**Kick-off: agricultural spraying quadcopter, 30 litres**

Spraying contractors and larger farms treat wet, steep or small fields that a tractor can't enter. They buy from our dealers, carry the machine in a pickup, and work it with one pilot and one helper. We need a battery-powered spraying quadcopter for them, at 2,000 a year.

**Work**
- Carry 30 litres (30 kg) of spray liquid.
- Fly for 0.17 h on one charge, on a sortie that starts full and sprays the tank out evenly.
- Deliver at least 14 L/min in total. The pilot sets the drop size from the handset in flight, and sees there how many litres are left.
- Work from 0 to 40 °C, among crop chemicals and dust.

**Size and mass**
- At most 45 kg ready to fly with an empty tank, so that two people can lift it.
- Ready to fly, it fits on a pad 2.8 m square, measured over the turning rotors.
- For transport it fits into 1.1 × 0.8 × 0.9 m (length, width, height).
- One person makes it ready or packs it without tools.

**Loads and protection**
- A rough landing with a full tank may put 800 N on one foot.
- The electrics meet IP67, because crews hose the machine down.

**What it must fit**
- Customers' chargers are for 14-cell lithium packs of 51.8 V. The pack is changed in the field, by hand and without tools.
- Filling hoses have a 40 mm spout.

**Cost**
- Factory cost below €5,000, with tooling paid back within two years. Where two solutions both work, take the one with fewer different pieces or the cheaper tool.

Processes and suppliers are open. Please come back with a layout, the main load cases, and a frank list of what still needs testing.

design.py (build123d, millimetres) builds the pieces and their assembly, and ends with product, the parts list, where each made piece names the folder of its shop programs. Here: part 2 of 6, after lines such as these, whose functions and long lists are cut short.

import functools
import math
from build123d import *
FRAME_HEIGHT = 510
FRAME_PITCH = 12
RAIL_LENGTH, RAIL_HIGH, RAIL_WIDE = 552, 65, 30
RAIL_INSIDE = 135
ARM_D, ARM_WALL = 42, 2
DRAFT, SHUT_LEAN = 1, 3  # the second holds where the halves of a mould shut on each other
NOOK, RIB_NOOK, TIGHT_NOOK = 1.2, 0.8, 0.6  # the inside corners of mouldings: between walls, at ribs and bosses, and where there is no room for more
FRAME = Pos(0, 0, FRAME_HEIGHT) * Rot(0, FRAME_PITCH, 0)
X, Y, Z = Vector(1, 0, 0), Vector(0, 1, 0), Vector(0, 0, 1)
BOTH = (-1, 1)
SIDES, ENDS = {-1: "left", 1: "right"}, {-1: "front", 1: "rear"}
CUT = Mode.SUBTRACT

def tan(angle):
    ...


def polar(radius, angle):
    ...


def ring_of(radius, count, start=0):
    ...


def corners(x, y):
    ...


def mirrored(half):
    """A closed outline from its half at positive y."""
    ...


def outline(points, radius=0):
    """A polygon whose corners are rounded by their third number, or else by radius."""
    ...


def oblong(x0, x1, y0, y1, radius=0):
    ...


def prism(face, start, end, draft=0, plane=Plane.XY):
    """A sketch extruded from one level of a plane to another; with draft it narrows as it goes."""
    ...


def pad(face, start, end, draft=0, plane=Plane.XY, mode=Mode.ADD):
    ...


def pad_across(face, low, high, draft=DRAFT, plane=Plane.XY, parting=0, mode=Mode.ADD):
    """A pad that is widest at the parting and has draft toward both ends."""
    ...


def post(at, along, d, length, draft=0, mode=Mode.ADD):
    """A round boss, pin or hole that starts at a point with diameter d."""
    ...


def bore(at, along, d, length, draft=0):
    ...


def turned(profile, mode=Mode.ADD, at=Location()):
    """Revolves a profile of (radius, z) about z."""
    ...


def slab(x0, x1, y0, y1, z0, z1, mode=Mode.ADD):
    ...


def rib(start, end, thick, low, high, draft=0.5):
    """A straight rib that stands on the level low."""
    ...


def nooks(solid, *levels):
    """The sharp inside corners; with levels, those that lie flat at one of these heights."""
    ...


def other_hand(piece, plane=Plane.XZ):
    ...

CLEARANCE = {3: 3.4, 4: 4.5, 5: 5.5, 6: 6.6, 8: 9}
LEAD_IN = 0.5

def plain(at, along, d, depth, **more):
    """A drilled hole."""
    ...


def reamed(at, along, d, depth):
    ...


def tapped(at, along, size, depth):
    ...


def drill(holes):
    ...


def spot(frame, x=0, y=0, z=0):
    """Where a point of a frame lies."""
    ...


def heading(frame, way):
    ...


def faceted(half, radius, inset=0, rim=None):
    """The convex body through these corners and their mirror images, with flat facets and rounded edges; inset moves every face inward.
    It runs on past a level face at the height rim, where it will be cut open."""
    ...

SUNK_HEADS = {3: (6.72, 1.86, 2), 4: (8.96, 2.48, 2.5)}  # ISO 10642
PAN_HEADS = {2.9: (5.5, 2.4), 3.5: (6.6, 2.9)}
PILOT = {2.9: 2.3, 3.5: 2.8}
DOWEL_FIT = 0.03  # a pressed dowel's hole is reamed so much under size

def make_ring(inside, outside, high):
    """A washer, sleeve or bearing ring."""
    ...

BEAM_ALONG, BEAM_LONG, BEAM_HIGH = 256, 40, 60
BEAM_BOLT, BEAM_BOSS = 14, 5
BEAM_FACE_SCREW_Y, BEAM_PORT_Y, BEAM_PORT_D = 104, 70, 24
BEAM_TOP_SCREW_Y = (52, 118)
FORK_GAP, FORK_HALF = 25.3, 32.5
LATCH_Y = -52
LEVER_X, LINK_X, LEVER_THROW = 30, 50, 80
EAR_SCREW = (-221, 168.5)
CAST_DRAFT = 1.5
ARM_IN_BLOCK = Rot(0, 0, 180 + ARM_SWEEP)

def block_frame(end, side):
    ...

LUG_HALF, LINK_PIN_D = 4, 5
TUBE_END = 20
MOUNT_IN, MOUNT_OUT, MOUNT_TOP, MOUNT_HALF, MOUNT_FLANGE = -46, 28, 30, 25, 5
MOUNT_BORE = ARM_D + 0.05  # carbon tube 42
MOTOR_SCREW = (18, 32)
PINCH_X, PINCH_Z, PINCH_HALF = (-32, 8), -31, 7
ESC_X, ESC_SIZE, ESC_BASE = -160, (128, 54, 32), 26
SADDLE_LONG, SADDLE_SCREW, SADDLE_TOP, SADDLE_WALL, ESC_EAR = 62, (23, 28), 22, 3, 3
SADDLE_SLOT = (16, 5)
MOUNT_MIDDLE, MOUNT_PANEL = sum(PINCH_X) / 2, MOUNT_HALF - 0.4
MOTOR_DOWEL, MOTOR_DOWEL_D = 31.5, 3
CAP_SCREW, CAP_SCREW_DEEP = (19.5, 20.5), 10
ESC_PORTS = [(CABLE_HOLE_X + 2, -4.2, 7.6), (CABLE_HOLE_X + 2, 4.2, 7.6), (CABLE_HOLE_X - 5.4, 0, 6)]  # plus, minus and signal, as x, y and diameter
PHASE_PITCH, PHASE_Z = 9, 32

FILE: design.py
def mount_panel(k):
    """The sunk panel in each side, which a slide forms."""
    return prism(oblong(MOUNT_IN + 7, MOUNT_OUT - 7, -8, 18, 3), k * (MOUNT_HALF + 3), k * MOUNT_PANEL, 10, Plane.XZ)


def motor_mount_casting(stock=1.4):
    top, under = MOUNT_TOP + stock, MOUNT_TOP - MOUNT_FLANGE
    half = [(40, top, 1), (40, under, 1), (MOUNT_HALF + 0.8, under, 1.5), (MOUNT_HALF + 0.8, -11, 6), (14, -24.5, 6), (PINCH_HALF + 0.4, -24.5, 1.5), (PINCH_HALF + 0.4, PINCH_Z - 7, 2)]
    middle = MOUNT_MIDDLE
    with BuildPart() as mount:
        pad_across(outline([*half, *((-y, z, r) for y, z, r in reversed(half))]), MOUNT_IN, MOUNT_OUT, 0.6, Plane.YZ, middle)
        for end in (MOUNT_IN, MOUNT_OUT):
            bore((end, 0, 0), X * (middle - end), MOUNT_BORE - 0.6, abs(middle - end), 0.6)
            pad(oblong(-1.5, 1.5, -50, -15), end, middle, 0.6, Plane.YZ, CUT)
            pad(oblong(-7, 7, under + 1, top + 5, 2), end, middle, 0.6, Plane.YZ, CUT)
        for k in BOTH:  # these pockets stop short of the cap's threads
            pad(outline([(k * 22, 25), (k * 9, 25), (k * 22, 12)], 2), MOUNT_IN, MOUNT_OUT - CAP_SCREW_DEEP - 5, 1, Plane.YZ, CUT)
            bore((MOUNT_OUT, k * CAP_SCREW[0], CAP_SCREW[1]), -X, 3, CAP_SCREW_DEEP + 1, DRAFT)
            pad(outline([(k * 16.5, 25.5), (k * 9, 25.5), (k * 14.5, 20)], 1.2), MOUNT_OUT, MOUNT_OUT - CAP_SCREW_DEEP - 2, 1, Plane.YZ, CUT)
        bore((MOUNT_OUT, 0, 0), -X, MOUNT_BORE + 2, 2, 45)
        add([mount_panel(k) for k in BOTH], mode=CUT)
    return mount.part


def mount_top_holes():
    return [plain((x, y, MOUNT_TOP), -Z, CLEARANCE[5], MOUNT_FLANGE + 1) for x, y in corners(*MOTOR_SCREW)]


def mount_dowel_holes():
    return [reamed((0, k * MOTOR_DOWEL, MOUNT_TOP), -Z, MOTOR_DOWEL_D - DOWEL_FIT, MOUNT_FLANGE + 2) for k in BOTH]


def mount_cross_holes():
    """For the pinch screws, and for the pins that clock the mount on its tube."""
    pinch = [plain((x, -PINCH_HALF - 0.4, PINCH_Z), Y, CLEARANCE[5], 2 * PINCH_HALF + 2) for x in PINCH_X]
    return pinch + [reamed((MOUNT_MIDDLE, k * MOUNT_PANEL, 0), -k * Y, LINK_PIN_D - DOWEL_FIT, 7) for k in BOTH]


def mount_cap_holes():
    return [tapped((MOUNT_OUT, k * CAP_SCREW[0], CAP_SCREW[1]), -X, 4, CAP_SCREW_DEEP) for k in BOTH]


def make_motor_mount():
    with BuildPart() as mount:
        add(motor_mount_casting())
        split(bisect_by=Plane.XY.offset(MOUNT_TOP), keep=Keep.BOTTOM)
        turned([(0, MOUNT_IN), (MOUNT_BORE / 2 + LEAD_IN, MOUNT_IN), (MOUNT_BORE / 2, MOUNT_IN + LEAD_IN), (MOUNT_BORE / 2, MOUNT_OUT), (0, MOUNT_OUT)], CUT, Plane.YZ.location)
        drill(mount_top_holes() + mount_dowel_holes() + mount_cross_holes() + mount_cap_holes())
    return mount.part


CAP_DEEP, CAP_WALL, HOOD_HALF, HOOD_HIGH, BULKHEAD = 9, 2.2, 12.6, 10, 14
CAP_HOLE, CAP_PLAY, CAP_SCREW_SEAT = BULKHEAD + 0.4, 0.4, 3.5


def make_mount_cap():
    """It closes the arm's end: its spigot centres it in the mount's bore, and two sunk screws hold it. z runs out along the arm."""
    half = [(MOUNT_HALF + 2.5, MOUNT_TOP - 1, 4), (MOUNT_HALF + 2.5, -14, 6), (13, -27, 4), (10, -46, 4)]
    face = outline([*half, *((-y, z, r) for y, z, r in reversed(half))])
    r, spigot, floor = (MOUNT_BORE - CAP_PLAY) / 2, MOUNT_OUT - TUBE_END - 0.5, CAP_DEEP - CAP_WALL
    outer = HOOD_HALF + CAP_WALL
    hood = [(HOOD_HALF, HOOD_HALF, 3), (HOOD_HALF, -18, 0.8), (outer, -18, 0.8), (outer, outer, 5)]
    with BuildPart() as cap:
        pad(face, 0, CAP_DEEP, 6)
        pad(offset(face, -CAP_WALL, mode=Mode.PRIVATE).face(), 0, floor, 6, mode=CUT)
        turned([(r - CAP_WALL, floor), (r + 0.1, floor), (r, 0), (r - 0.07, 1 - spigot), (r - 0.6, -spigot), (r - CAP_WALL + 0.2, -spigot)])
        fillet(nooks(cap.part, floor), NOOK)
        bore((0, 0, floor), Z, CAP_HOLE, CAP_WALL)
        for x, y in ((k * CAP_SCREW[0], CAP_SCREW[1]) for k in BOTH):
            post((x, y, floor), -Z, 13.4, floor, DRAFT)
            bore((x, y, CAP_DEEP), -Z, 8.4, CAP_DEEP - CAP_SCREW_SEAT, DRAFT)
            bore((x, y, 0), Z, CLEARANCE[4], CAP_SCREW_SEAT)
        pad(outline([*hood, *((-x, y, r) for x, y, r in reversed(hood))]), CAP_DEEP, CAP_DEEP + HOOD_HIGH, DRAFT)
        fillet(nooks(cap.part, CAP_DEEP), RIB_NOOK)
    return cap.part


def make_arm_light():
    with BuildPart() as light:
        turned([(0, -10), (BULKHEAD / 2 - 0.6, -10), (BULKHEAD / 2, -9.4), (BULKHEAD / 2, 0), (11, 0), (11, 2), (8, 5, 4), (0, 5)])
    return light.part


def make_speed_controller():
    """Its supply and signal sockets lie under the cap at its inner end, and its phase sockets face the motor. Each lead has a plug of its own, slim enough to be drawn through the arm."""
    long, wide, high = ESC_SIZE
    top, cap = ESC_BASE + high, 32 - long / 2
    side = [(-long / 2, ESC_BASE), (long / 2, ESC_BASE), (long / 2, top - 12), (long / 2 - 10, top, 3), (-long / 2 + 12, top, 3), (-long / 2, top - 10)]
    with BuildPart() as seam:
        slab(cap, cap + 1.5, -wide, wide, ESC_BASE, top)
        slab(cap, cap + 1.5, 1 - wide / 2, wide / 2 - 1, ESC_BASE, top - 1, CUT)
    with BuildPart() as esc:
        pad(outline(side), -wide / 2, wide / 2, plane=Plane.XZ)
        add([seam.part, *(Solid.make_box(2.5, wide, 10, Plane((x, -wide / 2, top - 10))) for x in range(2, 52, 5))], mode=CUT)
        add([Solid.make_box(2.5, 1.5, high, Plane((x, k * (wide - 1.5) / 2 - 0.75, ESC_BASE + 6))) for x in (cap - 22, cap - 15, cap - 8) for k in BOTH], mode=CUT)
        pad(oblong(cap + 6, -4, -17, 17, 3), top, top - 0.6, mode=CUT)
        slab(-SADDLE_LONG / 2, SADDLE_LONG / 2, -16, 16, 15, ESC_BASE)
        bore((-long / 2, 0, 0), X, ARM_D, long)
        for x, y in corners(*SADDLE_SCREW):
            pad(oblong(x - 5, x + 5, *sorted((y + math.copysign(5, y), 0)), 4), ESC_BASE - ESC_EAR, ESC_BASE)
            bore((x, y, ESC_BASE), Z, 9, high)
            bore((x, y, ESC_BASE), -Z, 4, ESC_EAR)
        for x, y, d in ESC_PORTS:
            bore((x - ESC_X, y, ESC_BASE), Z, d, 14)
        for y in (-PHASE_PITCH, 0, PHASE_PITCH):
            post((long / 2, y, PHASE_Z), X, 8, 3)
            bore((long / 2 + 3, y, PHASE_Z), -X, 6, 3)
    return esc.part


def saddle_trough(more=0):
    """The tube's room, or with more the saddle's outside; its sides lean out above the tube's axis."""
    r = ARM_D / 2 + more
    lean = [(k * (r / math.cos(math.radians(SHUT_LEAN)) + z * tan(SHUT_LEAN)), z) for k, z in ((-1, SADDLE_TOP + 1), (-1, -r), (1, -r), (1, SADDLE_TOP + 1))]
    ends = [Vector(*polar(r, angle)) for angle in (180 + SHUT_LEAN, 270, -SHUT_LEAN)]
    edges = [Edge.make_line(lean[0], ends[0]), Edge.make_three_point_arc(*ends), Edge.make_line(ends[2], lean[3]), Edge.make_line(lean[3], lean[0])]
    return prism(Face(Wire(edges)), -SADDLE_LONG / 2 - 2, SADDLE_LONG / 2 + 2, plane=Plane.YZ)


def make_saddle():
    half = SADDLE_LONG / 2
    with BuildPart() as saddle:
        add(saddle_trough(SADDLE_WALL))
        pad(oblong(-half, half, -40, 40), SADDLE_TOP, -30, DRAFT, mode=Mode.INTERSECT)
        for x, y in corners(*SADDLE_SCREW):
            pad(oblong(x - 4, x + 4, *sorted((y + math.copysign(4, y), y / 2)), 3.8), SADDLE_TOP, SADDLE_TOP - 16, DRAFT)
            bore((x, y, SADDLE_TOP), -Z, PILOT[3.5] + 0.1, 13, 0.6)
        with BuildPart(mode=CUT):  # a slot with round ends parts it into two straps
            pad(oblong(-SADDLE_SLOT[0] / 2, SADDLE_SLOT[0] / 2, -40, 40), -30, SADDLE_TOP, DRAFT)
            pad(oblong(-SADDLE_SLOT[0] / 2, SADDLE_SLOT[0] / 2, -40, SADDLE_SLOT[1], 6), -40, 40, plane=Plane.XZ, mode=Mode.INTERSECT)
        add(saddle_trough(), mode=CUT)
    return saddle.part


# ---------------------------------------------------------------- motor, size 11115
STATOR_D, STATOR_HIGH, STATOR_BORE, STATOR_Z = 111, 15, 64, 46
STATOR_SLOTS, MAGNETS, AIR_GAP, MAGNET_THICK = 36, 42, 0.5, 2.5
RING_BORE, RING_D, RING_Z = STATOR_D + 2 * (AIR_GAP + MAGNET_THICK), 121, (44, 66)
SHAFT_D, BEARING_D, BEARING_WIDE, BEARING_Z = 15, 28, 7, (35, 55)  # bearings 6902
BASE_D, BASE_FLOOR, BASE_TOP = 88, 34, 62
BELL_PLATE, BELL_TOP, BELL_BOSS_D = (66.5, 69.5), 75, 46
COVER_D, COVER_WALL, COVER_SCREW_R = 143, 2.5, 48
HUB_SCREW = (13, 7)
PHASE_PORT = (-49, 12)
BASE_RIM, COVER_LOW = (58.2, 42), 70
BASE_DISH = (BASE_D / 2 - 1, BASE_RIM[0] - 3)  # the radii of its wall's inner face, at the floor and at the rim
STOCK, STATOR_FIT, BELL_FIT, SHAFT_FIT = 0.6, 0.04, 0.04, 0.01  # the bearings sit on k5, with a spacer between their inner rings
WAVE_WASHER, WAVE_FITTED = (22, 27.6, 0.4, 1.7), 1.4  # free, it is 2.1 high; its preload carries the rotor's weight
# Each seat as mouth, shoulder and diameter: the lower bearing is pressed into J7 and takes the thrust; the upper slides in H7, on the wave washer.
BEARING_SEATS = [(MOUNT_TOP, BEARING_Z[0] + BEARING_WIDE, BEARING_D - 0.01), (BASE_TOP, BEARING_Z[1] - WAVE_FITTED, BEARING_D + 0.01)]


def phase_port():
    x, d = PHASE_PORT
    return Solid.make_cone(d / 2, d / 2 - 0.4, 12, Plane((x, 0, MOUNT_TOP - STOCK)))


def make_phase_sleeve():
    """It lines the port round the three phase leads, and is cut to the slope of the base's wall."""
    r = PHASE_PORT[1] / 2
    with BuildPart() as sleeve:
        add(make_ring(2 * r - 2, 2 * r, 11))
        pad(outline([(-r - 1, 6), (r + 1, -1), (-r - 1, -1)]), -r - 1, r + 1, plane=Plane.XZ, mode=CUT)
    return sleeve.part


def motor_base_casting():
    s, (rim, high) = STOCK, BASE_RIM
    with BuildPart() as base:
        turned([(BEARING_D / 2 - s, MOUNT_TOP - s), (BASE_D / 2, MOUNT_TOP - s), (rim - 0.05, high - 3), (rim, high), (BASE_DISH[1], high), (BASE_DISH[0], BASE_FLOOR), (STATOR_BORE / 2 + 2.3, BASE_FLOOR), (STATOR_BORE / 2 + 2, STATOR_Z + s),
                (STATOR_BORE / 2 + s + 0.3, STATOR_Z + s), (STATOR_BORE / 2 + s, BASE_TOP + s), (STATOR_BORE / 2 - 2.5, BASE_TOP + s), (STATOR_BORE / 2 - 3.2, BASE_FLOOR), (BEARING_D / 2 + 4, BASE_FLOOR),
                (BEARING_D / 2 + 3.3, BASE_TOP + s), (BEARING_D / 2 - s, BASE_TOP + s), (BEARING_D / 2 - s - 0.2, BEARING_SEATS[1][1] + s), (12.3, BEARING_SEATS[1][1] + s), (12, BEARING_Z[0] + BEARING_WIDE - s), (BEARING_D / 2 - s - 0.3, BEARING_Z[0] + BEARING_WIDE - s)])
        for k in range(6):
            rib(polar(BEARING_D / 2 + 2, 60 * k), polar(STATOR_BORE / 2 - 1.5, 60 * k), 3.2, BASE_FLOOR, BASE_TOP - 4, 1.5)
        for x, y in corners(*MOTOR_SCREW):
            post((x, y, BASE_FLOOR - 1), Z, 10, 8, 3)
        add(phase_port(), mode=CUT)
    return base.part


def base_holes():
    return [tapped((x, y, MOUNT_TOP), Z, 5, 13) for x, y in corners(*MOTOR_SCREW)] + [plain((0, k * MOTOR_DOWEL, MOUNT_TOP), Z, MOTOR_DOWEL_D + 0.1, 6) for k in BOTH]


def bearing_seat(mouth, shoulder, d):
    return [(0, mouth), (d / 2 + LEAD_IN, mouth), (d / 2, mouth + math.copysign(LEAD_IN, shoulder - mouth)), (d / 2, shoulder), (0, shoulder)]


def make_motor_base():
    r = (STATOR_BORE - STATOR_FIT) / 2
    with BuildPart() as base:
        add(motor_base_casting())
        slab(-70, 70, -70, 70, MOUNT_TOP, BASE_TOP, Mode.INTERSECT)
        turned([(r - LEAD_IN, BASE_TOP), (r, BASE_TOP - LEAD_IN), (r, STATOR_Z), (r + 5, STATOR_Z), (r + 5, BASE_TOP)], CUT)
        for seat in BEARING_SEATS:
            turned(bearing_seat(*seat), CUT)
        drill(base_holes())
    return base.part


INNER_RING_D, SEAL_LIP = 19.2, (0.4, 0.5, 0.4)  # each seal's distance from the face, its thickness, and its reach into the inner ring's groove


def seal_lips(play=0):
    back, thick, reach = SEAL_LIP
    return [Pos(0, 0, z - play) * make_ring(INNER_RING_D - 2 * (reach + play), BEARING_D - 1, thick + 2 * play) for z in (back, BEARING_WIDE - back - thick)]


def make_bearing_outer_ring():
    with BuildPart() as ring:
        add([make_ring(INNER_RING_D + 1, BEARING_D, BEARING_WIDE), *seal_lips()])
    return ring.part


def make_bearing_inner_ring():
    with BuildPart() as ring:
        add(make_ring(SHAFT_D, INNER_RING_D, BEARING_WIDE))
        add(seal_lips(0.04), mode=CUT)
    return ring.part


def make_stator_core():
    with BuildSketch() as lamination:
        Circle(STATOR_D / 2)
        Circle(STATOR_BORE / 2, mode=CUT)
        with PolarLocations(0, STATOR_SLOTS, 180 / STATOR_SLOTS):
            Polygon((39, -1.6), (54, -2.9), (54, -1), (57, -1), (57, 1), (54, 1), (54, 2.9), (39, 1.6), align=None, mode=CUT)
    with BuildPart() as core:
        pad(lamination.sketch.face(), STATOR_Z, STATOR_Z + STATOR_HIGH)
    return core.part


def make_stator_winding():
    turn = prism(outline([(40, -3.1), (53, -4.2), (53, 4.2), (40, 3.1)]), STATOR_Z - 3, STATOR_Z + STATOR_HIGH + 3).cut(prism(oblong(39, 54, -1.85, 1.85), STATOR_Z, STATOR_Z + STATOR_HIGH))
    with BuildPart() as winding:
        add([turn.rotate(Axis.Z, 360 * k / STATOR_SLOTS) for k in range(STATOR_SLOTS)])
        turned([(37, STATOR_Z - 2.5), (41, STATOR_Z - 2.5), (41, STATOR_Z - 0.5), (37, STATOR_Z - 0.5)])
    return winding.part


def make_magnet_ring():
    face = STATOR_D / 2 + AIR_GAP
    with BuildPart() as ring:
        turned([(RING_BORE / 2, RING_Z[0]), (RING_D / 2, RING_Z[0]), (RING_D / 2, RING_Z[1]), (RING_BORE / 2, RING_Z[1])])
        magnet = prism(oblong(face, RING_BORE / 2 + 0.2, -3.4, 3.4), STATOR_Z, STATOR_Z + STATOR_HIGH)
        add([magnet.rotate(Axis.Z, 360 * k / MAGNETS) for k in range(MAGNETS)])
    return ring.part


BELL_NOSE_D, BELL_SPIGOT, SHAFT_HEAD = 19, 62, (18, 3)
PILOT_HIGH, PILOT_FIT = 4, 0.02  # the shaft's head stands out of the bell and centres the blade hub


def motor_bell_casting():
    s, (under, over) = STOCK, BELL_PLATE
    with BuildPart() as bell:
        turned([(SHAFT_D / 2 - s - 0.3, BASE_TOP - s), (BELL_NOSE_D / 2, BASE_TOP - s), (BELL_NOSE_D / 2 + 1.5, under), (RING_BORE / 2 - 2.8, under), (RING_BORE / 2 - 2.5, BELL_SPIGOT - s), (RING_BORE / 2 + s, BELL_SPIGOT - s),
                (RING_BORE / 2 + s + 0.2, RING_Z[1] - s), (RING_D / 2 + s, RING_Z[1] - s), (RING_D / 2 + s - 0.2, over), (BELL_BOSS_D / 2 + 0.2, over), (BELL_BOSS_D / 2, BELL_TOP + s), (SHAFT_D / 2 - s, BELL_TOP + s)])
        for x, y in ring_of(COVER_SCREW_R, 4):
            post((x, y, over), Z, 9, BELL_TOP - COVER_WALL - over, 3)
        for k in range(8):
            pad(outline([polar(r, 45 * k + 22.5 + a) for r, a in ((28, -12), (52, -13), (52, 13), (28, 12))], 3), over, under, 3, mode=CUT)
    return bell.part


def bell_holes():
    return [tapped((x, y, BELL_TOP), -Z, 5, 11) for y, x in corners(*HUB_SCREW)] + [tapped((x, y, BELL_TOP - COVER_WALL), -Z, 3, 7.5) for x, y in ring_of(COVER_SCREW_R, 2)]


def make_motor_bell():
    r, fit = (RING_BORE - STATOR_FIT) / 2, (SHAFT_D - BELL_FIT) / 2
    with BuildPart() as bell:
        add(motor_bell_casting())
        turned([(0, BASE_TOP), (r - LEAD_IN, BELL_SPIGOT), (r, BELL_SPIGOT + LEAD_IN), (r, RING_Z[1]), (RING_D / 2, RING_Z[1]), (RING_D / 2, BELL_TOP), (0, BELL_TOP)], Mode.INTERSECT)
        turned([(0, BASE_TOP), (fit, BASE_TOP), (fit, BELL_TOP - SHAFT_HEAD[1]), (SHAFT_HEAD[0] / 2 + 0.2, BELL_TOP - SHAFT_HEAD[1]), (SHAFT_HEAD[0] / 2 + 0.2, BELL_TOP), (0, BELL_TOP)], CUT)
        drill(bell_holes())
    return bell.part


CIRCLIP_GROOVE, SHAFT_END = (14.3, 1.1), 31.5  # DIN 471


def shaft_profile():
    r, head, seat = (SHAFT_D + SHAFT_FIT) / 2, (SHAFT_HEAD[0] - PILOT_FIT) / 2, BELL_TOP - SHAFT_HEAD[1]
    groove, low, top = CIRCLIP_GROOVE[0] / 2, BEARING_Z[0] - CIRCLIP_GROOVE[1], BELL_TOP + PILOT_HIGH
    return [(0, SHAFT_END), (r - LEAD_IN, SHAFT_END), (r, SHAFT_END + LEAD_IN), (r, low), (groove, low), (groove, BEARING_Z[0]), (r, BEARING_Z[0]), (r, seat), (head, seat), (head, top - LEAD_IN), (head - LEAD_IN, top), (0, top)]


def make_motor_shaft():
    with BuildPart() as shaft:
        turned(shaft_profile())
    return shaft.part


def make_circlip():
    """DIN 471, 15 x 1."""
    with BuildPart() as clip:
        post((0, 0.44, 0), Z, 17.8, 1)
        slab(-5.05, 5.05, -11, -4, 0, 1)
        post((0, 0, 0), Z, 21.5, 1, mode=Mode.INTERSECT)
        bore((0, 0, 0), Z, CIRCLIP_GROOVE[0], 1)
        slab(-1.65, 1.65, -12, 0, 0, 1, CUT)
        for k in BOTH:
            bore((k * 3.35, -8.4, 0), Z, 1.7, 1)
    return clip.part


def make_motor_cover():
    """It turns with the bell; its vanes draw air up through the windings. Two screws and the blade hub hold it on four posts."""
    under, low = BELL_TOP - COVER_WALL, COVER_LOW
    with BuildPart() as cover:
        turned([(BELL_BOSS_D / 2 + 0.4, under), (COVER_D / 2 - 2, under), (COVER_D / 2 - 1.9, low), (COVER_D / 2, low), (COVER_D / 2 - 0.15, BELL_TOP, 1), (BELL_BOSS_D / 2 + 0.4, BELL_TOP)])
        for k in range(12):
            rib(polar(30, 30 * k + 15), polar(62, 30 * k + 15), 1.5, under, low)
        drill([plain((x, y, BELL_TOP), -Z, CLEARANCE[3], COVER_WALL, countersink=SUNK_HEADS[3][0]) for x, y in ring_of(COVER_SCREW_R, 2)])
    return cover.part


# ---------------------------------------------------------------- propeller
BLADE_PIVOT, BLADE_FOLD = 37, 95
HUB_SEAT, HUB_HALF, HUB_FLOOR, HUB_WINDOW = 87, 22, 80, (18, 89, 104)
EYE_D, ROOT_LONG = 44, 36
EYE_HIGH = 22
BLADE_BOLT, SLEEVE_D, SLEEVE_LONG = 8, 18, 26
BLADE_SPRING, SPRING_FITTED, FRICTION_WASHER = (18.3, 35.5, 0.9, 2.05), 1.65, 1  # disc spring DIN 2093 C 35.5
THRUST_FACE = SLEEVE_LONG - EYE_HIGH - FRICTION_WASHER - SPRING_FITTED
GATE_LAND, ROOT_RAMP = 4, (16.5, 30)  # from this station the eye's underside runs into the wing at this angle, without a notch
BLADE_Z = HUB_SEAT + THRUST_FACE + EYE_HIGH / 2
BRIDGE_Z, BRIDGE_THICK = HUB_SEAT + SLEEVE_LONG, 4
TOWER_TOP = BRIDGE_Z - 0.4
# At 3900 rpm a blade pulls 7.9 kN, which is 18 MPa across its eye and 62 at the bore's edge (32 in hover).
# station from the pivot, leading edge, chord, height of the leading edge, pitch angle, thickness
BLADE_ROWS = [(12, 21.4, 42.8, -0.4, 1, 19), (34, 21.5, 44, -0.7, 6.5, 17.5), (54, 22.5, 52, 1.5, 12, 10.5), (80, 24.5, 67, 6.3, 19, 6.7), (115, 28, 78, 6.6, 17, 6.4), (190, 28, 74, 4, 12.5, 6.4),
              (280, 26, 65, 1.5, 9.5, 6.4), (370, 23, 54, -0.5, 7.5, 6.3), (450, 19, 43, -2.5, 6, 5.7), (505, 13, 33, -4, 5.5, 3.8), (533, 5, 24, -5.5, 5, 2.4), (546, -8, 12, -7, 5, 1.7)]
AEROFOIL = [(0.04, 0.72), (0.12, 0.97), (0.24, 1), (0.55, 0.5), (0.8, 0.11)]  # share of the chord, share of the thickness
# So that the root moulds sound it is cored from below: by small pins midway in the eye's wall, where the stress is least,
# and by slots that run out the way of the pull, each as y, start and end
ROOT_SKIN, ROOT_SLOT, ROOT_PIN, ROOT_PINS = 4.2, 2.2, (3.3, 18.5), [polar(16, angle) for angle in range(80, 281, 20)]
ROOT_SLOTS = [(20.2, 57, 75), (16, 6, 79), (9.6, 7.1, 80), (3.2, 12.6, 78), (-3.2, 12.6, 75), (-9.6, 7.1, 71), (-16, 6, 65)]
STEP_SKIN = 3  # the last two slots keep so far from the step between the eye and the wing's thin trailing side
BLADE_LAND, ROOT_BLEND = 0.9, 280  # inside this station the section fills out toward an oval

def blade_section(x, lead, chord, high, pitch, thick):
    def side(share):
        return [(x, lead - f * chord, high - f * chord * tan(pitch) + math.copysign(BLADE_LAND / 2, share) + share * t ** round_root * (thick - BLADE_LAND)) for f, t in [(0, 0), *AEROFOIL, (1, 0)]]

    camber, round_root = min(pitch / 30, 0.35), min(x / ROOT_BLEND, 1)
    top, under = side(0.5 + camber), side(camber - 0.5)
    knots = [0, *(f ** 0.6 for f, _ in AEROFOIL), 1]
    return Face(Wire([Edge.make_spline(top, parameters=knots), Edge.make_line(top[-1], under[-1]), Edge.make_spline(under, parameters=knots), Edge.make_line(under[0], top[0])]))


@functools.cache
def blade_moulding():
    half = EYE_HIGH / 2
    with BuildPart() as blade:
        pad_across(oblong(-EYE_D / 2, ROOT_LONG, -EYE_D / 2, EYE_D / 2, EYE_D / 2 - GATE_LAND / 2), -half, half, 2)
        chamfer([edge for k in (0, -1) for edge in blade.edges().group_by(Axis.Z)[k]], 1.5)
        split(bisect_by=Plane((ROOT_RAMP[0], 0, -half), z_dir=(-tan(ROOT_RAMP[1]), 0, 1)))
        loft([blade_section(*row) for row in BLADE_ROWS])
        slots = [prism(oblong(start, end, y - ROOT_SLOT / 2, y + ROOT_SLOT / 2, ROOT_SLOT / 2 - 0.1), -half, half, 0.6) for y, start, end in ROOT_SLOTS]
        with BuildPart(mode=CUT):
            add(slots[-2:])
            add(blade.part.translate((-STEP_SKIN, 0, -ROOT_SKIN)), mode=Mode.INTERSECT)
            add(slots[:-2])
            add(blade.part.translate(Z * -ROOT_SKIN), mode=Mode.INTERSECT)
        for x, y in ROOT_PINS:
            bore((x, y, -half), Z, *ROOT_PIN, 0.6)
        for k in BOTH:
            bore((0, 0, k * half), -k * Z, SLEEVE_D, half, 0.6)
    return blade.part


def blade_holes():
    return [plain((0, 0, EYE_HIGH / 2), -Z, SLEEVE_D + 0.25, EYE_HIGH + 1)]


def make_blade_ccw():
    with BuildPart() as blade:
        add(blade_moulding())
        drill(blade_holes())
    return blade.part


def make_blade_cw():
    return other_hand(make_blade_ccw())


def hub_window(k):
    """The window in each side, which a slide forms."""
    long, low, high = HUB_WINDOW
    return prism(oblong(-long / 2, long / 2, low, high, 6), k * (HUB_HALF + 1), k * 11, CAST_DRAFT, Plane.XZ)


def blade_hub_casting():
    with BuildPart() as hub:
        pad(oblong(-BLADE_PIVOT - HUB_HALF, BLADE_PIVOT + HUB_HALF, -HUB_HALF, HUB_HALF, HUB_HALF - 1), BELL_TOP, HUB_SEAT, CAST_DRAFT)
        with BuildPart() as tower:
            pad(oblong(-27, 27, 0.4 - HUB_HALF, HUB_HALF - 0.4), HUB_SEAT, TOWER_TOP, CAST_DRAFT)
            for k in BOTH:
                bore((k * BLADE_PIVOT, 0, BRIDGE_Z), -Z, EYE_D + 1.6, BRIDGE_Z - HUB_SEAT, DRAFT)
                for turn in BOTH:  # the blades' stops
                    swung = Plane((k * BLADE_PIVOT, 0, 0), x_dir=(*polar(k, turn * BLADE_FOLD), 0), z_dir=Z)
                    pad(oblong(0, 40, -EYE_D / 2 - 0.19, EYE_D / 2 + 0.19), BRIDGE_Z, HUB_SEAT, DRAFT, swung, CUT)
        bore((0, 0, BELL_TOP), Z, SHAFT_HEAD[0] - 0.6, HUB_FLOOR - BELL_TOP, DRAFT)
        for k in BOTH:
            with BuildPart(mode=CUT):
                pad(outline([(k * x, y, r) for x, y, r in mirrored([(22, HUB_HALF - 4, 3), (BLADE_PIVOT + HUB_HALF - 4, HUB_HALF - 4, HUB_HALF - 5)])]), BELL_TOP, BELL_TOP + 8, 3)
                bore((k * BLADE_PIVOT, 0, BELL_TOP + 8), -Z, 17, 8, 3)
            bore((k * BLADE_PIVOT, 0, BELL_TOP), Z, 6.2, HUB_SEAT - BELL_TOP, DRAFT)
            turned([(SLEEVE_D / 2 + 0.4, HUB_SEAT), (EYE_D / 2 - 1.8, HUB_SEAT), (EYE_D / 2 - 2, HUB_SEAT + THRUST_FACE), (SLEEVE_D / 2 + 0.6, HUB_SEAT + THRUST_FACE)], at=Pos(k * BLADE_PIVOT, 0, 0))
        pad(oblong(-18.8, 18.8, -15, 15, 4), BRIDGE_Z, HUB_FLOOR, 2, mode=CUT)
        add([hub_window(k) for k in BOTH], mode=CUT)
    return hub.part


def hub_holes():
    pivots = [tapped((k * BLADE_PIVOT, 0, HUB_SEAT), -Z, BLADE_BOLT, HUB_SEAT - BELL_TOP + 3) for k in BOTH]
    pilot = plain((0, 0, BELL_TOP), Z, SHAFT_HEAD[0] - 0.25, HUB_FLOOR - BELL_TOP + 6, ream=SHAFT_HEAD[0])
    return [pilot, *pivots, *(plain((x, y, HUB_FLOOR), -Z, CLEARANCE[5], HUB_FLOOR - BELL_TOP + 1) for x, y in corners(*HUB_SCREW))]


def make_blade_hub():
    with BuildPart() as hub:
        add(blade_hub_casting())
        drill(hub_holes())
    return hub.part


def bridge_outline():
    end = BLADE_PIVOT + 13
    quarter = [(end, 13, 12), (BLADE_PIVOT - 12, 13, 15), (14, 10, 15)]
    return mirrored([*quarter, *((-x, y, r) for x, y, r in reversed(quarter))])


def make_blade_bridge():
    """It ties the heads of the two blade bolts together, so that the blades' pulls cancel."""
    with BuildPart() as bridge:
        pad(outline(bridge_outline()), 0, BRIDGE_THICK)
        for k in BOTH:
            bore((k * BLADE_PIVOT, 0, 0), Z, BLADE_BOLT + 0.2, BRIDGE_THICK)
    return bridge.part


# ---------------------------------------------------------------- nose
NOSE_SEAM, NOSE_FLOOR = 602, 480
NOSE_WALL, NOSE_EDGE = 2.5, 4
NOSE_BACK, NOSE_BAY_Y = -231, 141
NOSE_NOTCH_X, NOSE_NOTCH_Y, NOSE_WINDOW = -270, 60, (34, 620)
DOME_X, DOME_D, DOME_TOP, DOME_BLEND, DOME_DRAFT = -371, 85, 662, 4, 6
MAST_X, MAST_Y, MAST_D, MAST_TOP, MAST_DRAFT, MAST_FOOT = -254, 144, 33, 686, 3, 635
CHIN_NOTCH = (-362, 58, 540)
TOWER, TOWER_FOOT = (-392, 98), 556
DECK_POSTS = [(x, k * 56) for x in (-350, -302) for k in BOTH]
BAR_X, BAR_Z, BAR_SIZE, BAR_SCREW_Y = (-335, -317), 490, (14, 184, 3), 86
ARM_SOCKETS, FEED_SOCKET_Y = (71, 50.5), 28.5  # front and rear
TROUGH_HALF, TROUGH_WALL, POTTING_TOP = (17.2, 94), 2, 497  # the bars lie in it under resin
AVIONICS_SOCKET_Y, SPRAY_SOCKET_Y = -8.5, 8.5  # each has a fuse of its own, so that no fault of the wet system darkens the flight controller
FLOOR_PORT = (-358, 84, 18)  # for leads, and to drain the bowl
SCALLOP = (46, 582)  # the hollow beside each front latch: diameter and top


def on_beam(z):
    """The x of the front crossbeam's face at a height."""
    return -(BEAM_ALONG + BEAM_LONG / 2) / math.cos(math.radians(FRAME_PITCH)) + (z - FRAME_HEIGHT) * tan(FRAME_PITCH)


# corners of the facets, at positive y
NOSE_RIM = [(-435, 0, NOSE_SEAM), (-427, 77, NOSE_SEAM), (-388, 166, NOSE_SEAM), (-331, 182, NOSE_SEAM)]
NOSE_SPINE = [*NOSE_RIM[:2], (-427, 0, 628), (-419, 74, 626), (-335, 82, 655), (-243, 91, 673), (-224, 93, 668), (-408, 97, NOSE_SEAM), (-220, 112, NOSE_SEAM)]
NOSE_CHEEK = [(-422, 88, NOSE_SEAM), *NOSE_RIM[2:], (-204, 182, NOSE_SEAM), (-383, 162, 617), (-406, 84, 615), (-326, 76, 645), (-328, 168, 630), (-207, 178, 612), (-214, 150, 630), (-214, 76, 640)]
NOSE_STEP = [(-311, 95, 657), (-292, 121, 657), (-228, 128, 664), (-228, 95, 666), (-345, 101, 609), (-312, 143, 609), (-224, 148, 609)]
CHIN = [*NOSE_RIM, (on_beam(NOSE_SEAM), 150, NOSE_SEAM), (-433, 0, 586), (-425, 76, 586), (-382, 66, NOSE_FLOOR), (-370, 102, NOSE_FLOOR), (-352, 146, 497), (on_beam(495), 138, 495), (on_beam(NOSE_FLOOR), 100, NOSE_FLOOR)]


def nose_body(inset):
    with BuildPart() as body:
        for half in (NOSE_SPINE, NOSE_CHEEK, NOSE_STEP):
            add(faceted(half, NOSE_EDGE, inset, NOSE_SEAM))
        r, top = DOME_D / 2 - inset, DOME_TOP - inset
        turned([(0, 614), (r + (top - 614) * tan(DOME_DRAFT), 614), (r, top, 8 - inset), (0, top)], at=Pos(DOME_X, 0, 0))
        fillet([edge for edge in creases(body.part, 30) if math.dist(tuple(edge @ 0.5)[:2], (DOME_X, 0)) < r + 5 and (edge @ 0.5).Z > 620], DOME_BLEND + inset)
        r, top = MAST_D / 2 - inset, MAST_TOP - inset
        foot = r + (top - MAST_FOOT) * tan(MAST_DRAFT)
        for k in BOTH:  # each mast flares into the cheek
            turned([(0, 606), (foot + 11, 606), (foot + 10, MAST_FOOT - 13), (foot, MAST_FOOT - inset / 2, 12 + inset), (r, top, 4 - inset), (0, top)], at=Pos(MAST_X, k * MAST_Y, 0))
        bay = [(NOSE_NOTCH_X - inset, NOSE_NOTCH_Y + inset), (NOSE_BACK - inset, NOSE_NOTCH_Y + 5 + inset), (NOSE_BACK - inset, NOSE_BAY_Y + inset), (-150, NOSE_BAY_Y + inset)]
        pad(outline(mirrored(bay), 3.5), 690, 580, DRAFT, mode=CUT)
    return body.part


def nose_window():
    return prism(oblong(NOSE_NOTCH_X - 8, NOSE_NOTCH_X + 8, -NOSE_WINDOW[0], NOSE_WINDOW[0]), NOSE_SEAM, NOSE_WINDOW[1], 5)


def make_nose_cover():
    block_top = Plane(block_frame(-1, -1)).offset(FORK_HALF)
    ears = [(EAR_SCREW[0], k * EAR_SCREW[1]) for k in BOTH]
    with BuildPart() as room:
        add(nose_body(NOSE_WALL))
        for k in BOTH:
            post((TOWER[0], k * TOWER[1], 640), -Z, 8.4, 60, 0.6, CUT)
        for x, y in ears:
            post((x, y, 640), -Z, 14.4, 60, DRAFT, CUT)
    with BuildPart() as cover:
        add(nose_body(0))
        add(room.part, mode=CUT)
        split(bisect_by=Plane.XY.offset(NOSE_SEAM))
        for x, y in ears:
            post((x, y, NOSE_SEAM), -Z, 11, 8, 2)
            bore((x, y, 640), -Z, 9.4, 640 - NOSE_SEAM - 2, DRAFT)
            bore((x, y, NOSE_SEAM + 2), -Z, CLEARANCE[4], 10)
        with BuildPart(mode=CUT):
            slab(EAR_SCREW[0] - 8, EAR_SCREW[0] + 8, -200, 200, 580, NOSE_SEAM)
            split(bisect_by=block_top, keep=Keep.BOTTOM)
        for k in BOTH:
            bore((TOWER[0], k * TOWER[1], NOSE_SEAM), Z, PILOT[3.5], 11)
        add(nose_window(), mode=CUT)
        fillet([edge for edge in nooks(cover.part) if edge.center().Z > NOSE_SEAM + 3 and abs(edge.center().Y) < MAST_Y + 15], TIGHT_NOOK)
    return cover.part


def chin_body(inset):
    x, y, z = CHIN_NOTCH
    with BuildPart() as body:
        add(faceted(CHIN, NOSE_EDGE, inset, NOSE_SEAM))
        pad(oblong(-470, x + inset, -y - inset, y + inset, 4 + inset), NOSE_FLOOR - 5, z + inset, 1.5, mode=CUT)
        for k in BOTH:
            pad(oblong(-440, TOWER[0] + 6 + inset, k * TOWER[1] - 16 - inset, k * TOWER[1] + 16 + inset, 3 + inset), NOSE_FLOOR, TOWER_FOOT + inset, DRAFT, mode=CUT)
            pin = spot(block_frame(-1, -1) * ARM_IN_BLOCK, LEVER_X, LATCH_Y)
            r, top = SCALLOP[0] / 2 + inset, SCALLOP[1] + inset
            turned([(0, NOSE_FLOOR), (r + 2, NOSE_FLOOR), (r, top, 8 + inset), (0, top)], CUT, Pos(pin.X, k * pin.Y, 0))
    return body.part


def bowl_pins():
    """Holes in the back wall, for the screws and cables that come from the crossbeam."""
    holes = [(y, w, 6) for y, w in corners(BEAM_FACE_SCREW_Y, BEAM_BOLT)] + [(k * BEAM_PORT_Y, 0, BEAM_PORT_D + 5) for k in BOTH]
    inner = -BEAM_ALONG - BEAM_LONG / 2 - NOSE_WALL
    pins = [Solid.make_cylinder(d / 2, 40, Plane(spot(FRAME, inner + NOSE_WALL / 2, y, w) - X * 10, z_dir=X)) for y, w, d in holes]
    return [pin.split(Plane(spot(FRAME, inner), z_dir=heading(FRAME, X)), Keep.TOP) for pin in pins]


def trough(more=0):
    x, y = TROUGH_HALF
    return Pos(sum(BAR_X) / 2, 0, 0) * oblong(-x - more, x + more, -y - more, y + more, 2 + more)


def bar_posts():
    return [Solid.make_cone(3.2, 3.2 - (BAR_Z - NOSE_FLOOR - NOSE_WALL) * tan(DRAFT), BAR_Z - NOSE_FLOOR - NOSE_WALL, Plane((x, k * BAR_SCREW_Y, NOSE_FLOOR + NOSE_WALL))) for x in BAR_X for k in BOTH]


def make_nose_bowl():
    floor = NOSE_FLOOR + NOSE_WALL
    with BuildPart() as bowl:
        add(chin_body(0))
        add(chin_body(NOSE_WALL), mode=CUT)
        split(bisect_by=Plane.XY.offset(NOSE_SEAM), keep=Keep.BOTTOM)
        for k in BOTH:
            at = Vector(TOWER[0], k * TOWER[1], 0)
            turned([(4.1, TOWER_FOOT), (6.1, TOWER_FOOT), (6.1, TOWER_FOOT + 1), (5.7, NOSE_SEAM), (2, NOSE_SEAM), (2, NOSE_SEAM - 3), (3.6, NOSE_SEAM - 3)], at=Pos(at))
            bore(at + Z * TOWER_FOOT, Z, 8.2, NOSE_SEAM - 3 - TOWER_FOOT, 0.6)
        pad(trough(TROUGH_WALL), floor, POTTING_TOP + 2, DRAFT)
        pad(trough(), POTTING_TOP + 2, floor, 0.6, mode=CUT)
        fillet([edge for edge in nooks(bowl.part, floor) if edge.center().X > CHIN_NOTCH[0] + 10] + nooks(bowl.part, CHIN_NOTCH[2], TOWER_FOOT), NOOK)
        fillet([edge for edge in nooks(bowl.part) if edge.center().Z < NOSE_SEAM - 10], TIGHT_NOOK)
        add(bar_posts())
        for x in BAR_X:
            for k in BOTH:
                bore((x, k * BAR_SCREW_Y, BAR_Z), -Z, PILOT[2.9], BAR_Z - floor)
        for x, y in DECK_POSTS:
            bore((x, y, NOSE_FLOOR), Z, CLEARANCE[4], NOSE_WALL)
        for k in BOTH:
            bore((FLOOR_PORT[0], k * FLOOR_PORT[1], NOSE_FLOOR), Z, FLOOR_PORT[2], NOSE_WALL)
        add(bowl_pins(), mode=CUT)
    return bowl.part


DECK_POST = 100
DECK_Z, DECK_WALL, DECK_RIB = NOSE_FLOOR + NOSE_WALL + DECK_POST, 2.5, 6
DECK_TOP = DECK_Z + DECK_WALL + DECK_RIB
BOARD_X, BOARD_Z, BOARD_SIZE, BOARD_THICK, BOARD_SCREW = -316, DECK_TOP + 3, (50, 124), 1.6, (21, 35)
BOARD_CORNER, BOARD_HOLE = 3, 3.2
DECK_PORT = (-318, 82, 28)
PILOT_X, PILOT_SIZE, PILOT_SCREW = -376, (46, 76, 24), (15, 44)
RADIO_AT, RADIO_SIZE, RADIO_SCREW = (-359, 100), (34, 48, 16), 30
WHIP_AT, WHIP_D, WHIP_LONG = (-322, 128), 9, 62  # the radio's two aerials hang through the tray, inside the plastic bowl


def make_nose_tray():
    face = outline(mirrored([(-401, 78), (-380, 86), (-378, 136), (-338, 150), (-312, 142), (-290, 116)]), 5)
    top = DECK_Z + DECK_WALL
    bosses = [(PILOT_X + x, y, DECK_TOP) for x, y in corners(*PILOT_SCREW)] + [(RADIO_AT[0], k * RADIO_AT[1] + j * RADIO_SCREW, DECK_TOP) for k in BOTH for j in BOTH]
    bosses += [(BOARD_X + x, y, BOARD_Z) for x, y in corners(*BOARD_SCREW)]
    with BuildPart() as tray:
        pad(face, DECK_Z, DECK_TOP, DRAFT)
        pad(offset(face, -2.2, mode=Mode.PRIVATE).face(), DECK_TOP, top, DRAFT, mode=CUT)
        for x, y in ((-296, 122), (-339.5, 148.5), (-370, 137.5)):
            rib((x, -y), (x, y), 1.6, top, DECK_TOP - 1)
        for y, x in ((0, -400), (24, -400), (-24, -400), (110, -378), (-110, -378)):
            rib((x, y), (-291, y), 1.6, top, DECK_TOP - 1)
        fillet(nooks(tray.part, top), NOOK)
        for x, y, z in bosses:
            post((x, y, top), Z, 6.6, z - top, DRAFT)
            bore((x, y, z), -Z, PILOT[2.9], z - DECK_Z)
        fillet([edge for edge in nooks(tray.part, top) if edge.is_closed], RIB_NOOK)
        for x, y in DECK_POSTS:
            bore((x, y, DECK_Z), Z, CLEARANCE[4], DECK_WALL)
        for k in BOTH:
            bore((DECK_PORT[0], k * DECK_PORT[1], top), -Z, DECK_PORT[2], DECK_WALL)
            bore((WHIP_AT[0], k * WHIP_AT[1], top), -Z, WHIP_D + 0.1, DECK_WALL)
    return tray.part


FUSED_PIN, SOCKET_PIN, FEED_PIN, SOCKET_HIGH = 4, 6, 8, 14


def bar_pins():
    """Each as y and diameter."""
    return [(AVIONICS_SOCKET_Y, FUSED_PIN), (SPRAY_SOCKET_Y, FUSED_PIN), *((k * y, SOCKET_PIN) for y in ARM_SOCKETS for k in BOTH), *((k * FEED_SOCKET_Y, FEED_PIN) for k in BOTH)]


def bar_holes():
    return [*((k * BAR_SCREW_Y, 3.5) for k in BOTH), *((y, d + 0.2) for y, d in bar_pins())]


def bar_face():
    wide, long, _ = BAR_SIZE
    return oblong(-wide / 2, wide / 2, -long / 2, long / 2, 3)


def make_bus_bar():
    with BuildPart() as bar:
        pad(bar_face(), 0, BAR_SIZE[2])
        for y, d in bar_holes():
            bore((0, y, 0), Z, d, BAR_SIZE[2])
    return bar.part


def make_power_socket(pin):
    """A socket with its plug, keyed by two cut corners; it stands across both bars, with a pin soldered into each."""
    half, wide = (BAR_X[1] - BAR_X[0]) / 2, pin + 1
    with BuildPart() as socket:
        pad(outline(mirrored([(half + 7, wide - 3), (half + 4, wide), (-half - 7, wide, 1)])), 0, SOCKET_HIGH)
        pad(oblong(-half + 5.5, half - 5.5, -wide - 1.5, wide + 1.5, 1), SOCKET_HIGH - 6, SOCKET_HIGH - 1)
        for k in BOTH:
            post((k * half, 0, 0), -Z, pin, BAR_SIZE[2] + 1)
            bore((k * half, 0, SOCKET_HIGH), -Z, pin + 2.4, 6)
    return socket.part


def make_potting():
    """Resin, poured into the trough until it covers the bars, their screws and the sockets' feet."""
    top = BAR_Z + BAR_SIZE[2]
    with BuildPart() as resin:
        pad(trough(-0.03), POTTING_TOP, NOSE_FLOOR + NOSE_WALL, 0.6)
        fillet(resin.edges().group_by(Axis.Z)[0], NOOK)
        add([*bar_posts(), *(Pos(sum(BAR_X) / 2, y, top) * make_power_socket(d) for y, d in bar_pins())], mode=CUT)
        for x in BAR_X:
            pad(Pos(x, 0, 0) * bar_face(), BAR_Z, top, mode=CUT)
            for k in BOTH:
                bore((x, k * BAR_SCREW_Y, top), Z, *PAN_HEADS[2.9])
    return resin.part


def make_module(size, screws, hole, sockets=()):
    """A sealed electronics module with a finned lid, flat ears for its screws and keyed sockets, each (place, outward)."""
    long, wide, high = size
    with BuildPart() as module:
        pad(oblong(-long / 2, long / 2, -wide / 2, wide / 2, 4), 0, high)
        add([Solid.make_box(2, wide - 12, 2, Plane((x - 1, 6 - wide / 2, high - 2))) for x in range(8 - long // 2, long // 2 - 6, 5)], mode=CUT)
        for x, y in screws:
            pad(oblong(x - 5, x + 5, *sorted((y + math.copysign(5, y), 0)), 3), 0, 2.5)
            bore((x, y, 0), Z, hole, 2.5)
        for at, way in sockets:
            post(at, way, 9, 4)
            bore(Vector(at) + way * 4, -way, 6, 4)
    return module.part


PILOT_SOCKETS = (-26, -12, 14, 1)  # serial lines, hub board, satellite aerial, and the battery's own CAN bus
RADIO_SOCKETS, RTK_SOCKETS = (15, 5, -5, -15), (-14, 0, 14)


def make_flight_controller():
    long, wide, high = PILOT_SIZE
    return make_module(PILOT_SIZE, corners(*PILOT_SCREW), CLEARANCE[3], [((long / 2, y, high / 2 + 2), X) for y in PILOT_SOCKETS])


def make_radio_module(sockets):
    long, wide, high = RADIO_SIZE
    return make_module(RADIO_SIZE, [(0, k * RADIO_SCREW) for k in BOTH], CLEARANCE[3], [((long / 2, y, high / 2 + 1), X) for y in sockets])


def make_aerial(d, high):
    """Its top lies on z = 0."""
    with BuildPart() as aerial:
        turned([(0, -high), (d / 2, -high), (d / 2, 0, 4), (0, 0)])
        post((0, 0, -high), -Z, 7, 5)
    return aerial.part


def make_radio_aerial():
    """A sleeve dipole; its collar lies on z = 0, and its barb catches under the tray."""
    r = WHIP_D / 2
    with BuildPart() as aerial:
        turned([(0, 6), (2.5, 6), (2.5, 2), (r + 2.5, 2), (r + 2.5, 0), (r, 0), (r, -DECK_WALL), (r + 0.45, -DECK_WALL), (r - 0.5, -DECK_WALL - 4), (r - 1, -WHIP_LONG, 3), (0, -WHIP_LONG)])
    return aerial.part


# the middles of the board's sockets, by what they serve
BOARD_SOCKETS = {"supply": (-18, 27), "flight controller": (-16.5, -11), "serial lines": (-16.5, -25)}
for hand, names in ((-1, ("radio link", "flow meter", "front radar", "spray controller")), (1, ("RTK receiver", "camera", "height radar", "rear radar"))):
    names += (f"{SIDES[hand]} lamp", f"{SIDES[hand]} arm light", f"front {SIDES[hand]} rotor", f"rear {SIDES[hand]} rotor")
    BOARD_SOCKETS.update(zip(names, ((x, hand * y) for y in (55.2, 44) for x in (-16.5, -5.5, 5.5, 16.5))))


def make_hub_board():
    wide, long = BOARD_SIZE
    with BuildPart() as board:
        pad(oblong(-wide / 2, wide / 2, -long / 2, long / 2, BOARD_CORNER), 0, BOARD_THICK)
        for x, y in corners(*BOARD_SCREW):
            bore((x, y, 0), Z, BOARD_HOLE, BOARD_THICK)
    return board.part


BOARD_RESIN = (1.5, 2.5, 4)  # round the hub board, under it and over it


def make_board_potting():
    """Resin, cast round the hub board before it is fitted; the sockets' mouths and the screws' lands stay free."""
    (wide, long), (more, under, over) = BOARD_SIZE, BOARD_RESIN
    x, y = wide / 2, long / 2
    with BuildPart() as resin:
        pad(oblong(-x - more, x + more, -y - more, y + more, BOARD_CORNER + more), -under, BOARD_THICK + over)
        for u, v in BOARD_SOCKETS.values():
            bore((u, v, BOARD_THICK), Z, 8, over)
        for u, v in corners(*BOARD_SCREW):
            bore((u, v, -under), Z, 7, under + BOARD_THICK + over)
        pad(oblong(-x, x, -y, y, BOARD_CORNER), 0, BOARD_THICK, mode=CUT)
    return resin.part


HANGER_SHEET, HANGER_X, HANGER_BACK, HANGER_HALF, HANGER_LOW = 2, -374, -296, 63, 408
RADAR_SIZE, RADAR_Z, RADAR_SCREW = (24, 84, 80), 478, (26, 452)
CAMERA_SCREW = (10, 420)
HANGER_PLATE = [(HANGER_X + 10, 42), (HANGER_X + 18, HANGER_HALF), (HANGER_BACK, HANGER_HALF)]
HANGER_FLANGE = [(42, 440), (20, 428), (20, HANGER_LOW)]


def make_sensor_hanger():
    t, top = HANGER_SHEET, NOSE_FLOOR
    with BuildPart() as hanger:
        pad(outline([(HANGER_BACK, top), (HANGER_X, top, 2 * t), (HANGER_X, HANGER_LOW), (HANGER_X + t, HANGER_LOW), (HANGER_X + t, top - t, t), (HANGER_BACK, top - t)]), -HANGER_HALF, HANGER_HALF, plane=Plane.XZ)
        wide = HANGER_FLANGE[0][0]
        pad(outline(mirrored([(HANGER_X - 1, wide), *HANGER_PLATE])), HANGER_LOW, top, mode=Mode.INTERSECT)
        for k in BOTH:
            pad(outline([(k * y, z) for y, z in (*HANGER_FLANGE, (wide, HANGER_LOW))]), HANGER_X, HANGER_X + t, plane=Plane.YZ, mode=CUT)
        drill([plain((x, y, top), -Z, 5, t) for x, y in DECK_POSTS] + [plain((HANGER_X, k * y, z), X, 5, t) for y, z in (RADAR_SCREW, CAMERA_SCREW) for k in BOTH])
    return hanger.part


def radar_holes():
    return [tapped((0, k * RADAR_SCREW[0], RADAR_SCREW[1] - RADAR_Z), -X, 4, 8) for k in BOTH]


def make_front_radar():
    deep, wide, high = RADAR_SIZE
    with BuildPart() as radar:
        pad(oblong(-wide / 2, wide / 2, -high / 2, high / 2, 5), 0, -deep + 6, plane=Plane.YZ)
        pad(oblong(1 - wide / 2, wide / 2 - 1, 1 - high / 2, high / 2 - 1, 5), -deep + 6, -deep, 12, Plane.YZ)
        drill(radar_holes() + [plain((-deep, y, z), X, 4, 2) for y, z in corners(wide / 2 - 7, high / 2 - 7)])
    return radar.part


def make_height_radar():
    xs = sorted({x for x, _ in DECK_POSTS})
    with BuildPart() as radar:
        pad(oblong(-366, -298, -45, 45, 5), 0, -44, 2)
        pad(oblong(xs[0] - 7, xs[1] + 7, -HANGER_HALF, HANGER_HALF, 6), 0, -3)
        drill([plain((x, y, 0), -Z, CLEARANCE[4], 3) for x, y in DECK_POSTS])
    return radar.part


def camera_holes():
    return [tapped((0, k * CAMERA_SCREW[0], 0), -X, 4, 8) for k in BOTH]


def make_camera():
    with BuildPart() as camera:
        pad(oblong(-26, 0, -15, 15, 3), -20, 12)
        pad(oblong(-42, 4, -24, 24, 6), -20, -40, 4)
        pad(oblong(-38, 0, -17, 17, 6), -40, -62, 8)
        post((-30, 0, -50), (-1, 0, -0.3), 16, 11)
        add([Solid.make_box(2.5, 3, 20, Plane((x, k * 23.5 - 1.5, -40))) for x in range(-32, -6, 6) for k in BOTH], mode=CUT)
        for k in BOTH:
            slab(-24, -2, k * 17 - 2, k * 17 + 2, -20, -15)
            add([Solid.make_box(2, 5, 12, Plane((x, k * 17.5 - 2.5, -20))) for x in (-24, -14, -4)])
        drill(camera_holes())
    return camera.part


def make_camera_visor():
    with BuildPart() as visor:
        turned([(25, -40), (27, -62, 6), (20, -71, 6), (0, -72), (0, -70.5), (19.5, -69.5, 5), (25.5, -61.5, 5), (23.5, -42), (20, -42), (20, -40)], at=Pos(-19, 0, 0))
        add(make_camera(), mode=CUT)
    return visor.part


# ---------------------------------------------------------------- tail
# x and z are along and across the frame.
TAIL_RIM, TAIL_TOP = RAIL_HIGH / 2 + 0.5, 69
TAIL_WINGS = [(230, 163, TAIL_RIM), (312, 163, TAIL_RIM), (324, 110, TAIL_RIM), (233, 157, 43), (306, 157, 42), (233, 100, 52), (314, 100, 48)]
TAIL_HUMP = [(228, 112, TAIL_RIM), (328, 100, TAIL_RIM), (233, 78, TAIL_TOP), (285, 74, TAIL_TOP), (320, 66, 54)]
SPRAY_UNIT_SIZE, SPRAY_SOCKETS = (36, 92, 26), range(-40, 41, 10)


def tail_body(inset):
    with BuildPart() as body:
        for half in (TAIL_WINGS, TAIL_HUMP):
            add(faceted(half, NOSE_EDGE, inset, TAIL_RIM))
    return body.part


def make_tail_cover():
    spots = [Vector(BEAM_ALONG, k * BEAM_TOP_SCREW_Y[1], BEAM_HIGH / 2) for k in BOTH]
    with BuildPart() as room:
        add(tail_body(NOSE_WALL))
        for at in spots:
            post(at + Z * 40, -Z, 14.4, 60, DRAFT, CUT)
    with BuildPart() as cover:
        add(tail_body(0))
        add(room.part, mode=CUT)
        split(bisect_by=Plane.XY.offset(TAIL_RIM))
        for at in spots:
            post(at + Z * (TAIL_RIM - at.Z), -Z, 11, TAIL_RIM - at.Z, 2)
            bore(at + Z * 40, -Z, 9.4, 36, DRAFT)
            bore(at, Z, CLEARANCE[4], 5)
        fillet([edge for edge in nooks(cover.part) if not edge.is_closed], NOOK)
        fillet([edge for edge in nooks(cover.part) if edge.center().Z > TAIL_RIM + 5], RIB_NOOK)
    return cover.part


def make_spray_controller():
    long, wide, high = SPRAY_UNIT_SIZE
    return make_module(SPRAY_UNIT_SIZE, [(0, k * BEAM_TOP_SCREW_Y[0]) for k in BOTH], CLEARANCE[4], [((long / 2, y, 12), X) for y in SPRAY_SOCKETS])


def make_rear_radar():
    deep, wide, high = RADAR_SIZE
    with BuildPart() as radar:
        pad(oblong(-wide / 2, wide / 2, -high + 10, 10, 5), 0, deep, plane=Plane.YZ)
        pad(oblong(-BEAM_FACE_SCREW_Y - 8, BEAM_FACE_SCREW_Y + 8, -BEAM_BOLT - 14, -BEAM_BOLT + 6, 4), 0, 3, plane=Plane.YZ)
        drill([plain((3, k * BEAM_FACE_SCREW_Y, -BEAM_BOLT), -X, CLEARANCE[5], 3) for k in BOTH] + [plain((3, k * BEAM_PORT_Y, 0), -X, BEAM_PORT_D + 5, 3) for k in BOTH])
    return radar.part


# ---------------------------------------------------------------- battery, 14 cells of 30 Ah
# x is measured from the battery's middle.
PACK_BOTTOM, PACK_SEAM, PACK_TOP, PACK_WALL = 392, 630, 655, 3
CASE_HALF, LID_HALF, PACK_SCREW = (50, 122), (54, 135), (42, 127.5)
CASE_DRAFT, LID_EDGE, HANDLE_DIP = 0.8, 3, 14
CELLS, CELL_SIZE, CELL_TAB = 14, (86, 14.6, 222), 13
CELL_PAD = (72, 19, 210)  # foam at both ends of the stack: it presses the cells, and leaves them 8 % to swell
MANAGER_SCREW, PACK_VENT = (29, 127), (-13, 75, 5)
PLUG_X, PLUG_HALF, PLUG_Z, PLUG_GAP = (-97, -57), 44, 620, 1.5
PLUG_STEP, PLUG_PIN = 2, (34, 5, 21)  # the shoulder on which the lid clamps the plug; the guide pins' place, diameter and height
BLADE_Y, CONTACT_X, CONTACT_SIZE = 20, -80, (20, 3, 16)
DATA_PINS, DATA_PIN = (-5, 0, 5), (1.5, 10)  # CAN high, CAN low and ground; diameter and height: they meet after the blades
SOCKET_GROMMET, SOCKET_EAR = (6, 9, 13, 1.5), 4  # bore, waist, flange and its thickness: the socket floats on two of them
SOCKET_SLEEVE = SOCKET_EAR + 2 * SOCKET_GROMMET[3]
SOCKET_SEAL = (14.5, 41.5, 2.5)  # the foam frame's half width and half length, and the width of its strip
HANDLE_X, HANDLE_SIZE, HANDLE_SCREW_Y, HANDLE_Z = -4, (24, 250, 7), 111, 660
RAMP_HALF, RAMP_SPAN, LID_BAND = 44, (90, 131), (0.8, 5)
KEYPAD_X = 32
KEYPAD_TAIL = -30


GUIDE_SPAN, GUIDE_WALL, GUIDE_PLAY, GUIDE_TOP = (524, 580), 3, 0.2, PACK_SEAM - PACK_WALL
GUIDE_LEAD, CHEEK_FLARE = (6, 12), (7, 12)  # the lead-ins across and along, each wide and high
CATCH_PIN, CATCH_HALF, CATCH_SWING, CATCH_WINDOW = (606, 5.2), 10, 14, (601, 620)  # the pin's height, and its depth from the rail
CATCH_SEAT, CATCH_BITE = (594, 7.2), 3.2  # its spring's seat, and its foot's reach over the lug
PACK_LUG, LUG_SLOPE = (8, 588, 9.2), 15  # half width, height and depth of its tip; its top faces the catch's pin


def case_half(axis, z):
    return CASE_HALF[axis] - (GUIDE_TOP - z) * tan(CASE_DRAFT)


def pack_face(inset=0):
    x, y = LID_HALF[0] - inset, LID_HALF[1] - inset
    nose, wide = PLUG_X[0] - PACK_WALL - 1 + inset, PLUG_HALF + PACK_WALL + 1 - inset
    return outline(mirrored([(nose, wide, 5 - inset), (-x, wide, 2 + inset), (-x, y, 10 - inset), (x, y, 10 - inset)]))


def plug_face(inset=0):
    return oblong(PLUG_X[0] + inset, PLUG_X[1] - inset, inset - PLUG_HALF, PLUG_HALF - inset, 3)


def make_battery_case():
    """Its flange carries the plug and the manager; the catch stands on the lug at its left end."""
    (x, y), under, (half, z, depth) = CASE_HALF, GUIDE_TOP, PACK_LUG
    with BuildPart() as case:
        pad(oblong(-x, x, -y, y, 10), under, PACK_BOTTOM, CASE_DRAFT)
        pad(pack_face(), PACK_SEAM, under, DRAFT)
        for spots, wide, size in ((PACK_SCREW, 7.4, 3.5), (MANAGER_SCREW, 6.4, 2.9)):
            for at in corners(*spots):
                post((*at, under), -Z, wide, 11, DRAFT)
                bore((*at, PACK_SEAM), -Z, PILOT[size], 12)
        with BuildPart():
            tip = depth - RAIL_INSIDE
            pad(oblong(-half, half, z - 20, z + 5), -tip - 6, -tip, DRAFT, Plane.XZ)
            pad(outline([(tip, z), (tip + 6, z + 6 * tan(LUG_SLOPE)), (tip + 6, z - 16), (tip, z - 4)]), -half, half, plane=Plane.YZ, mode=Mode.INTERSECT)
        pad(oblong(PACK_WALL - x, x - PACK_WALL, PACK_WALL - y, y - PACK_WALL, 7), PACK_SEAM, PACK_BOTTOM + PACK_WALL, CASE_DRAFT, mode=CUT)
        fillet([edge for edge in nooks(case.part, under, PACK_BOTTOM + PACK_WALL) if abs(edge.center().Y) <= y + 1], NOOK)
        fillet(nooks(case.part, under), RIB_NOOK)
        pad(plug_face(PLUG_STEP - 0.15), PACK_SEAM, under, DRAFT, mode=CUT)
    return case.part
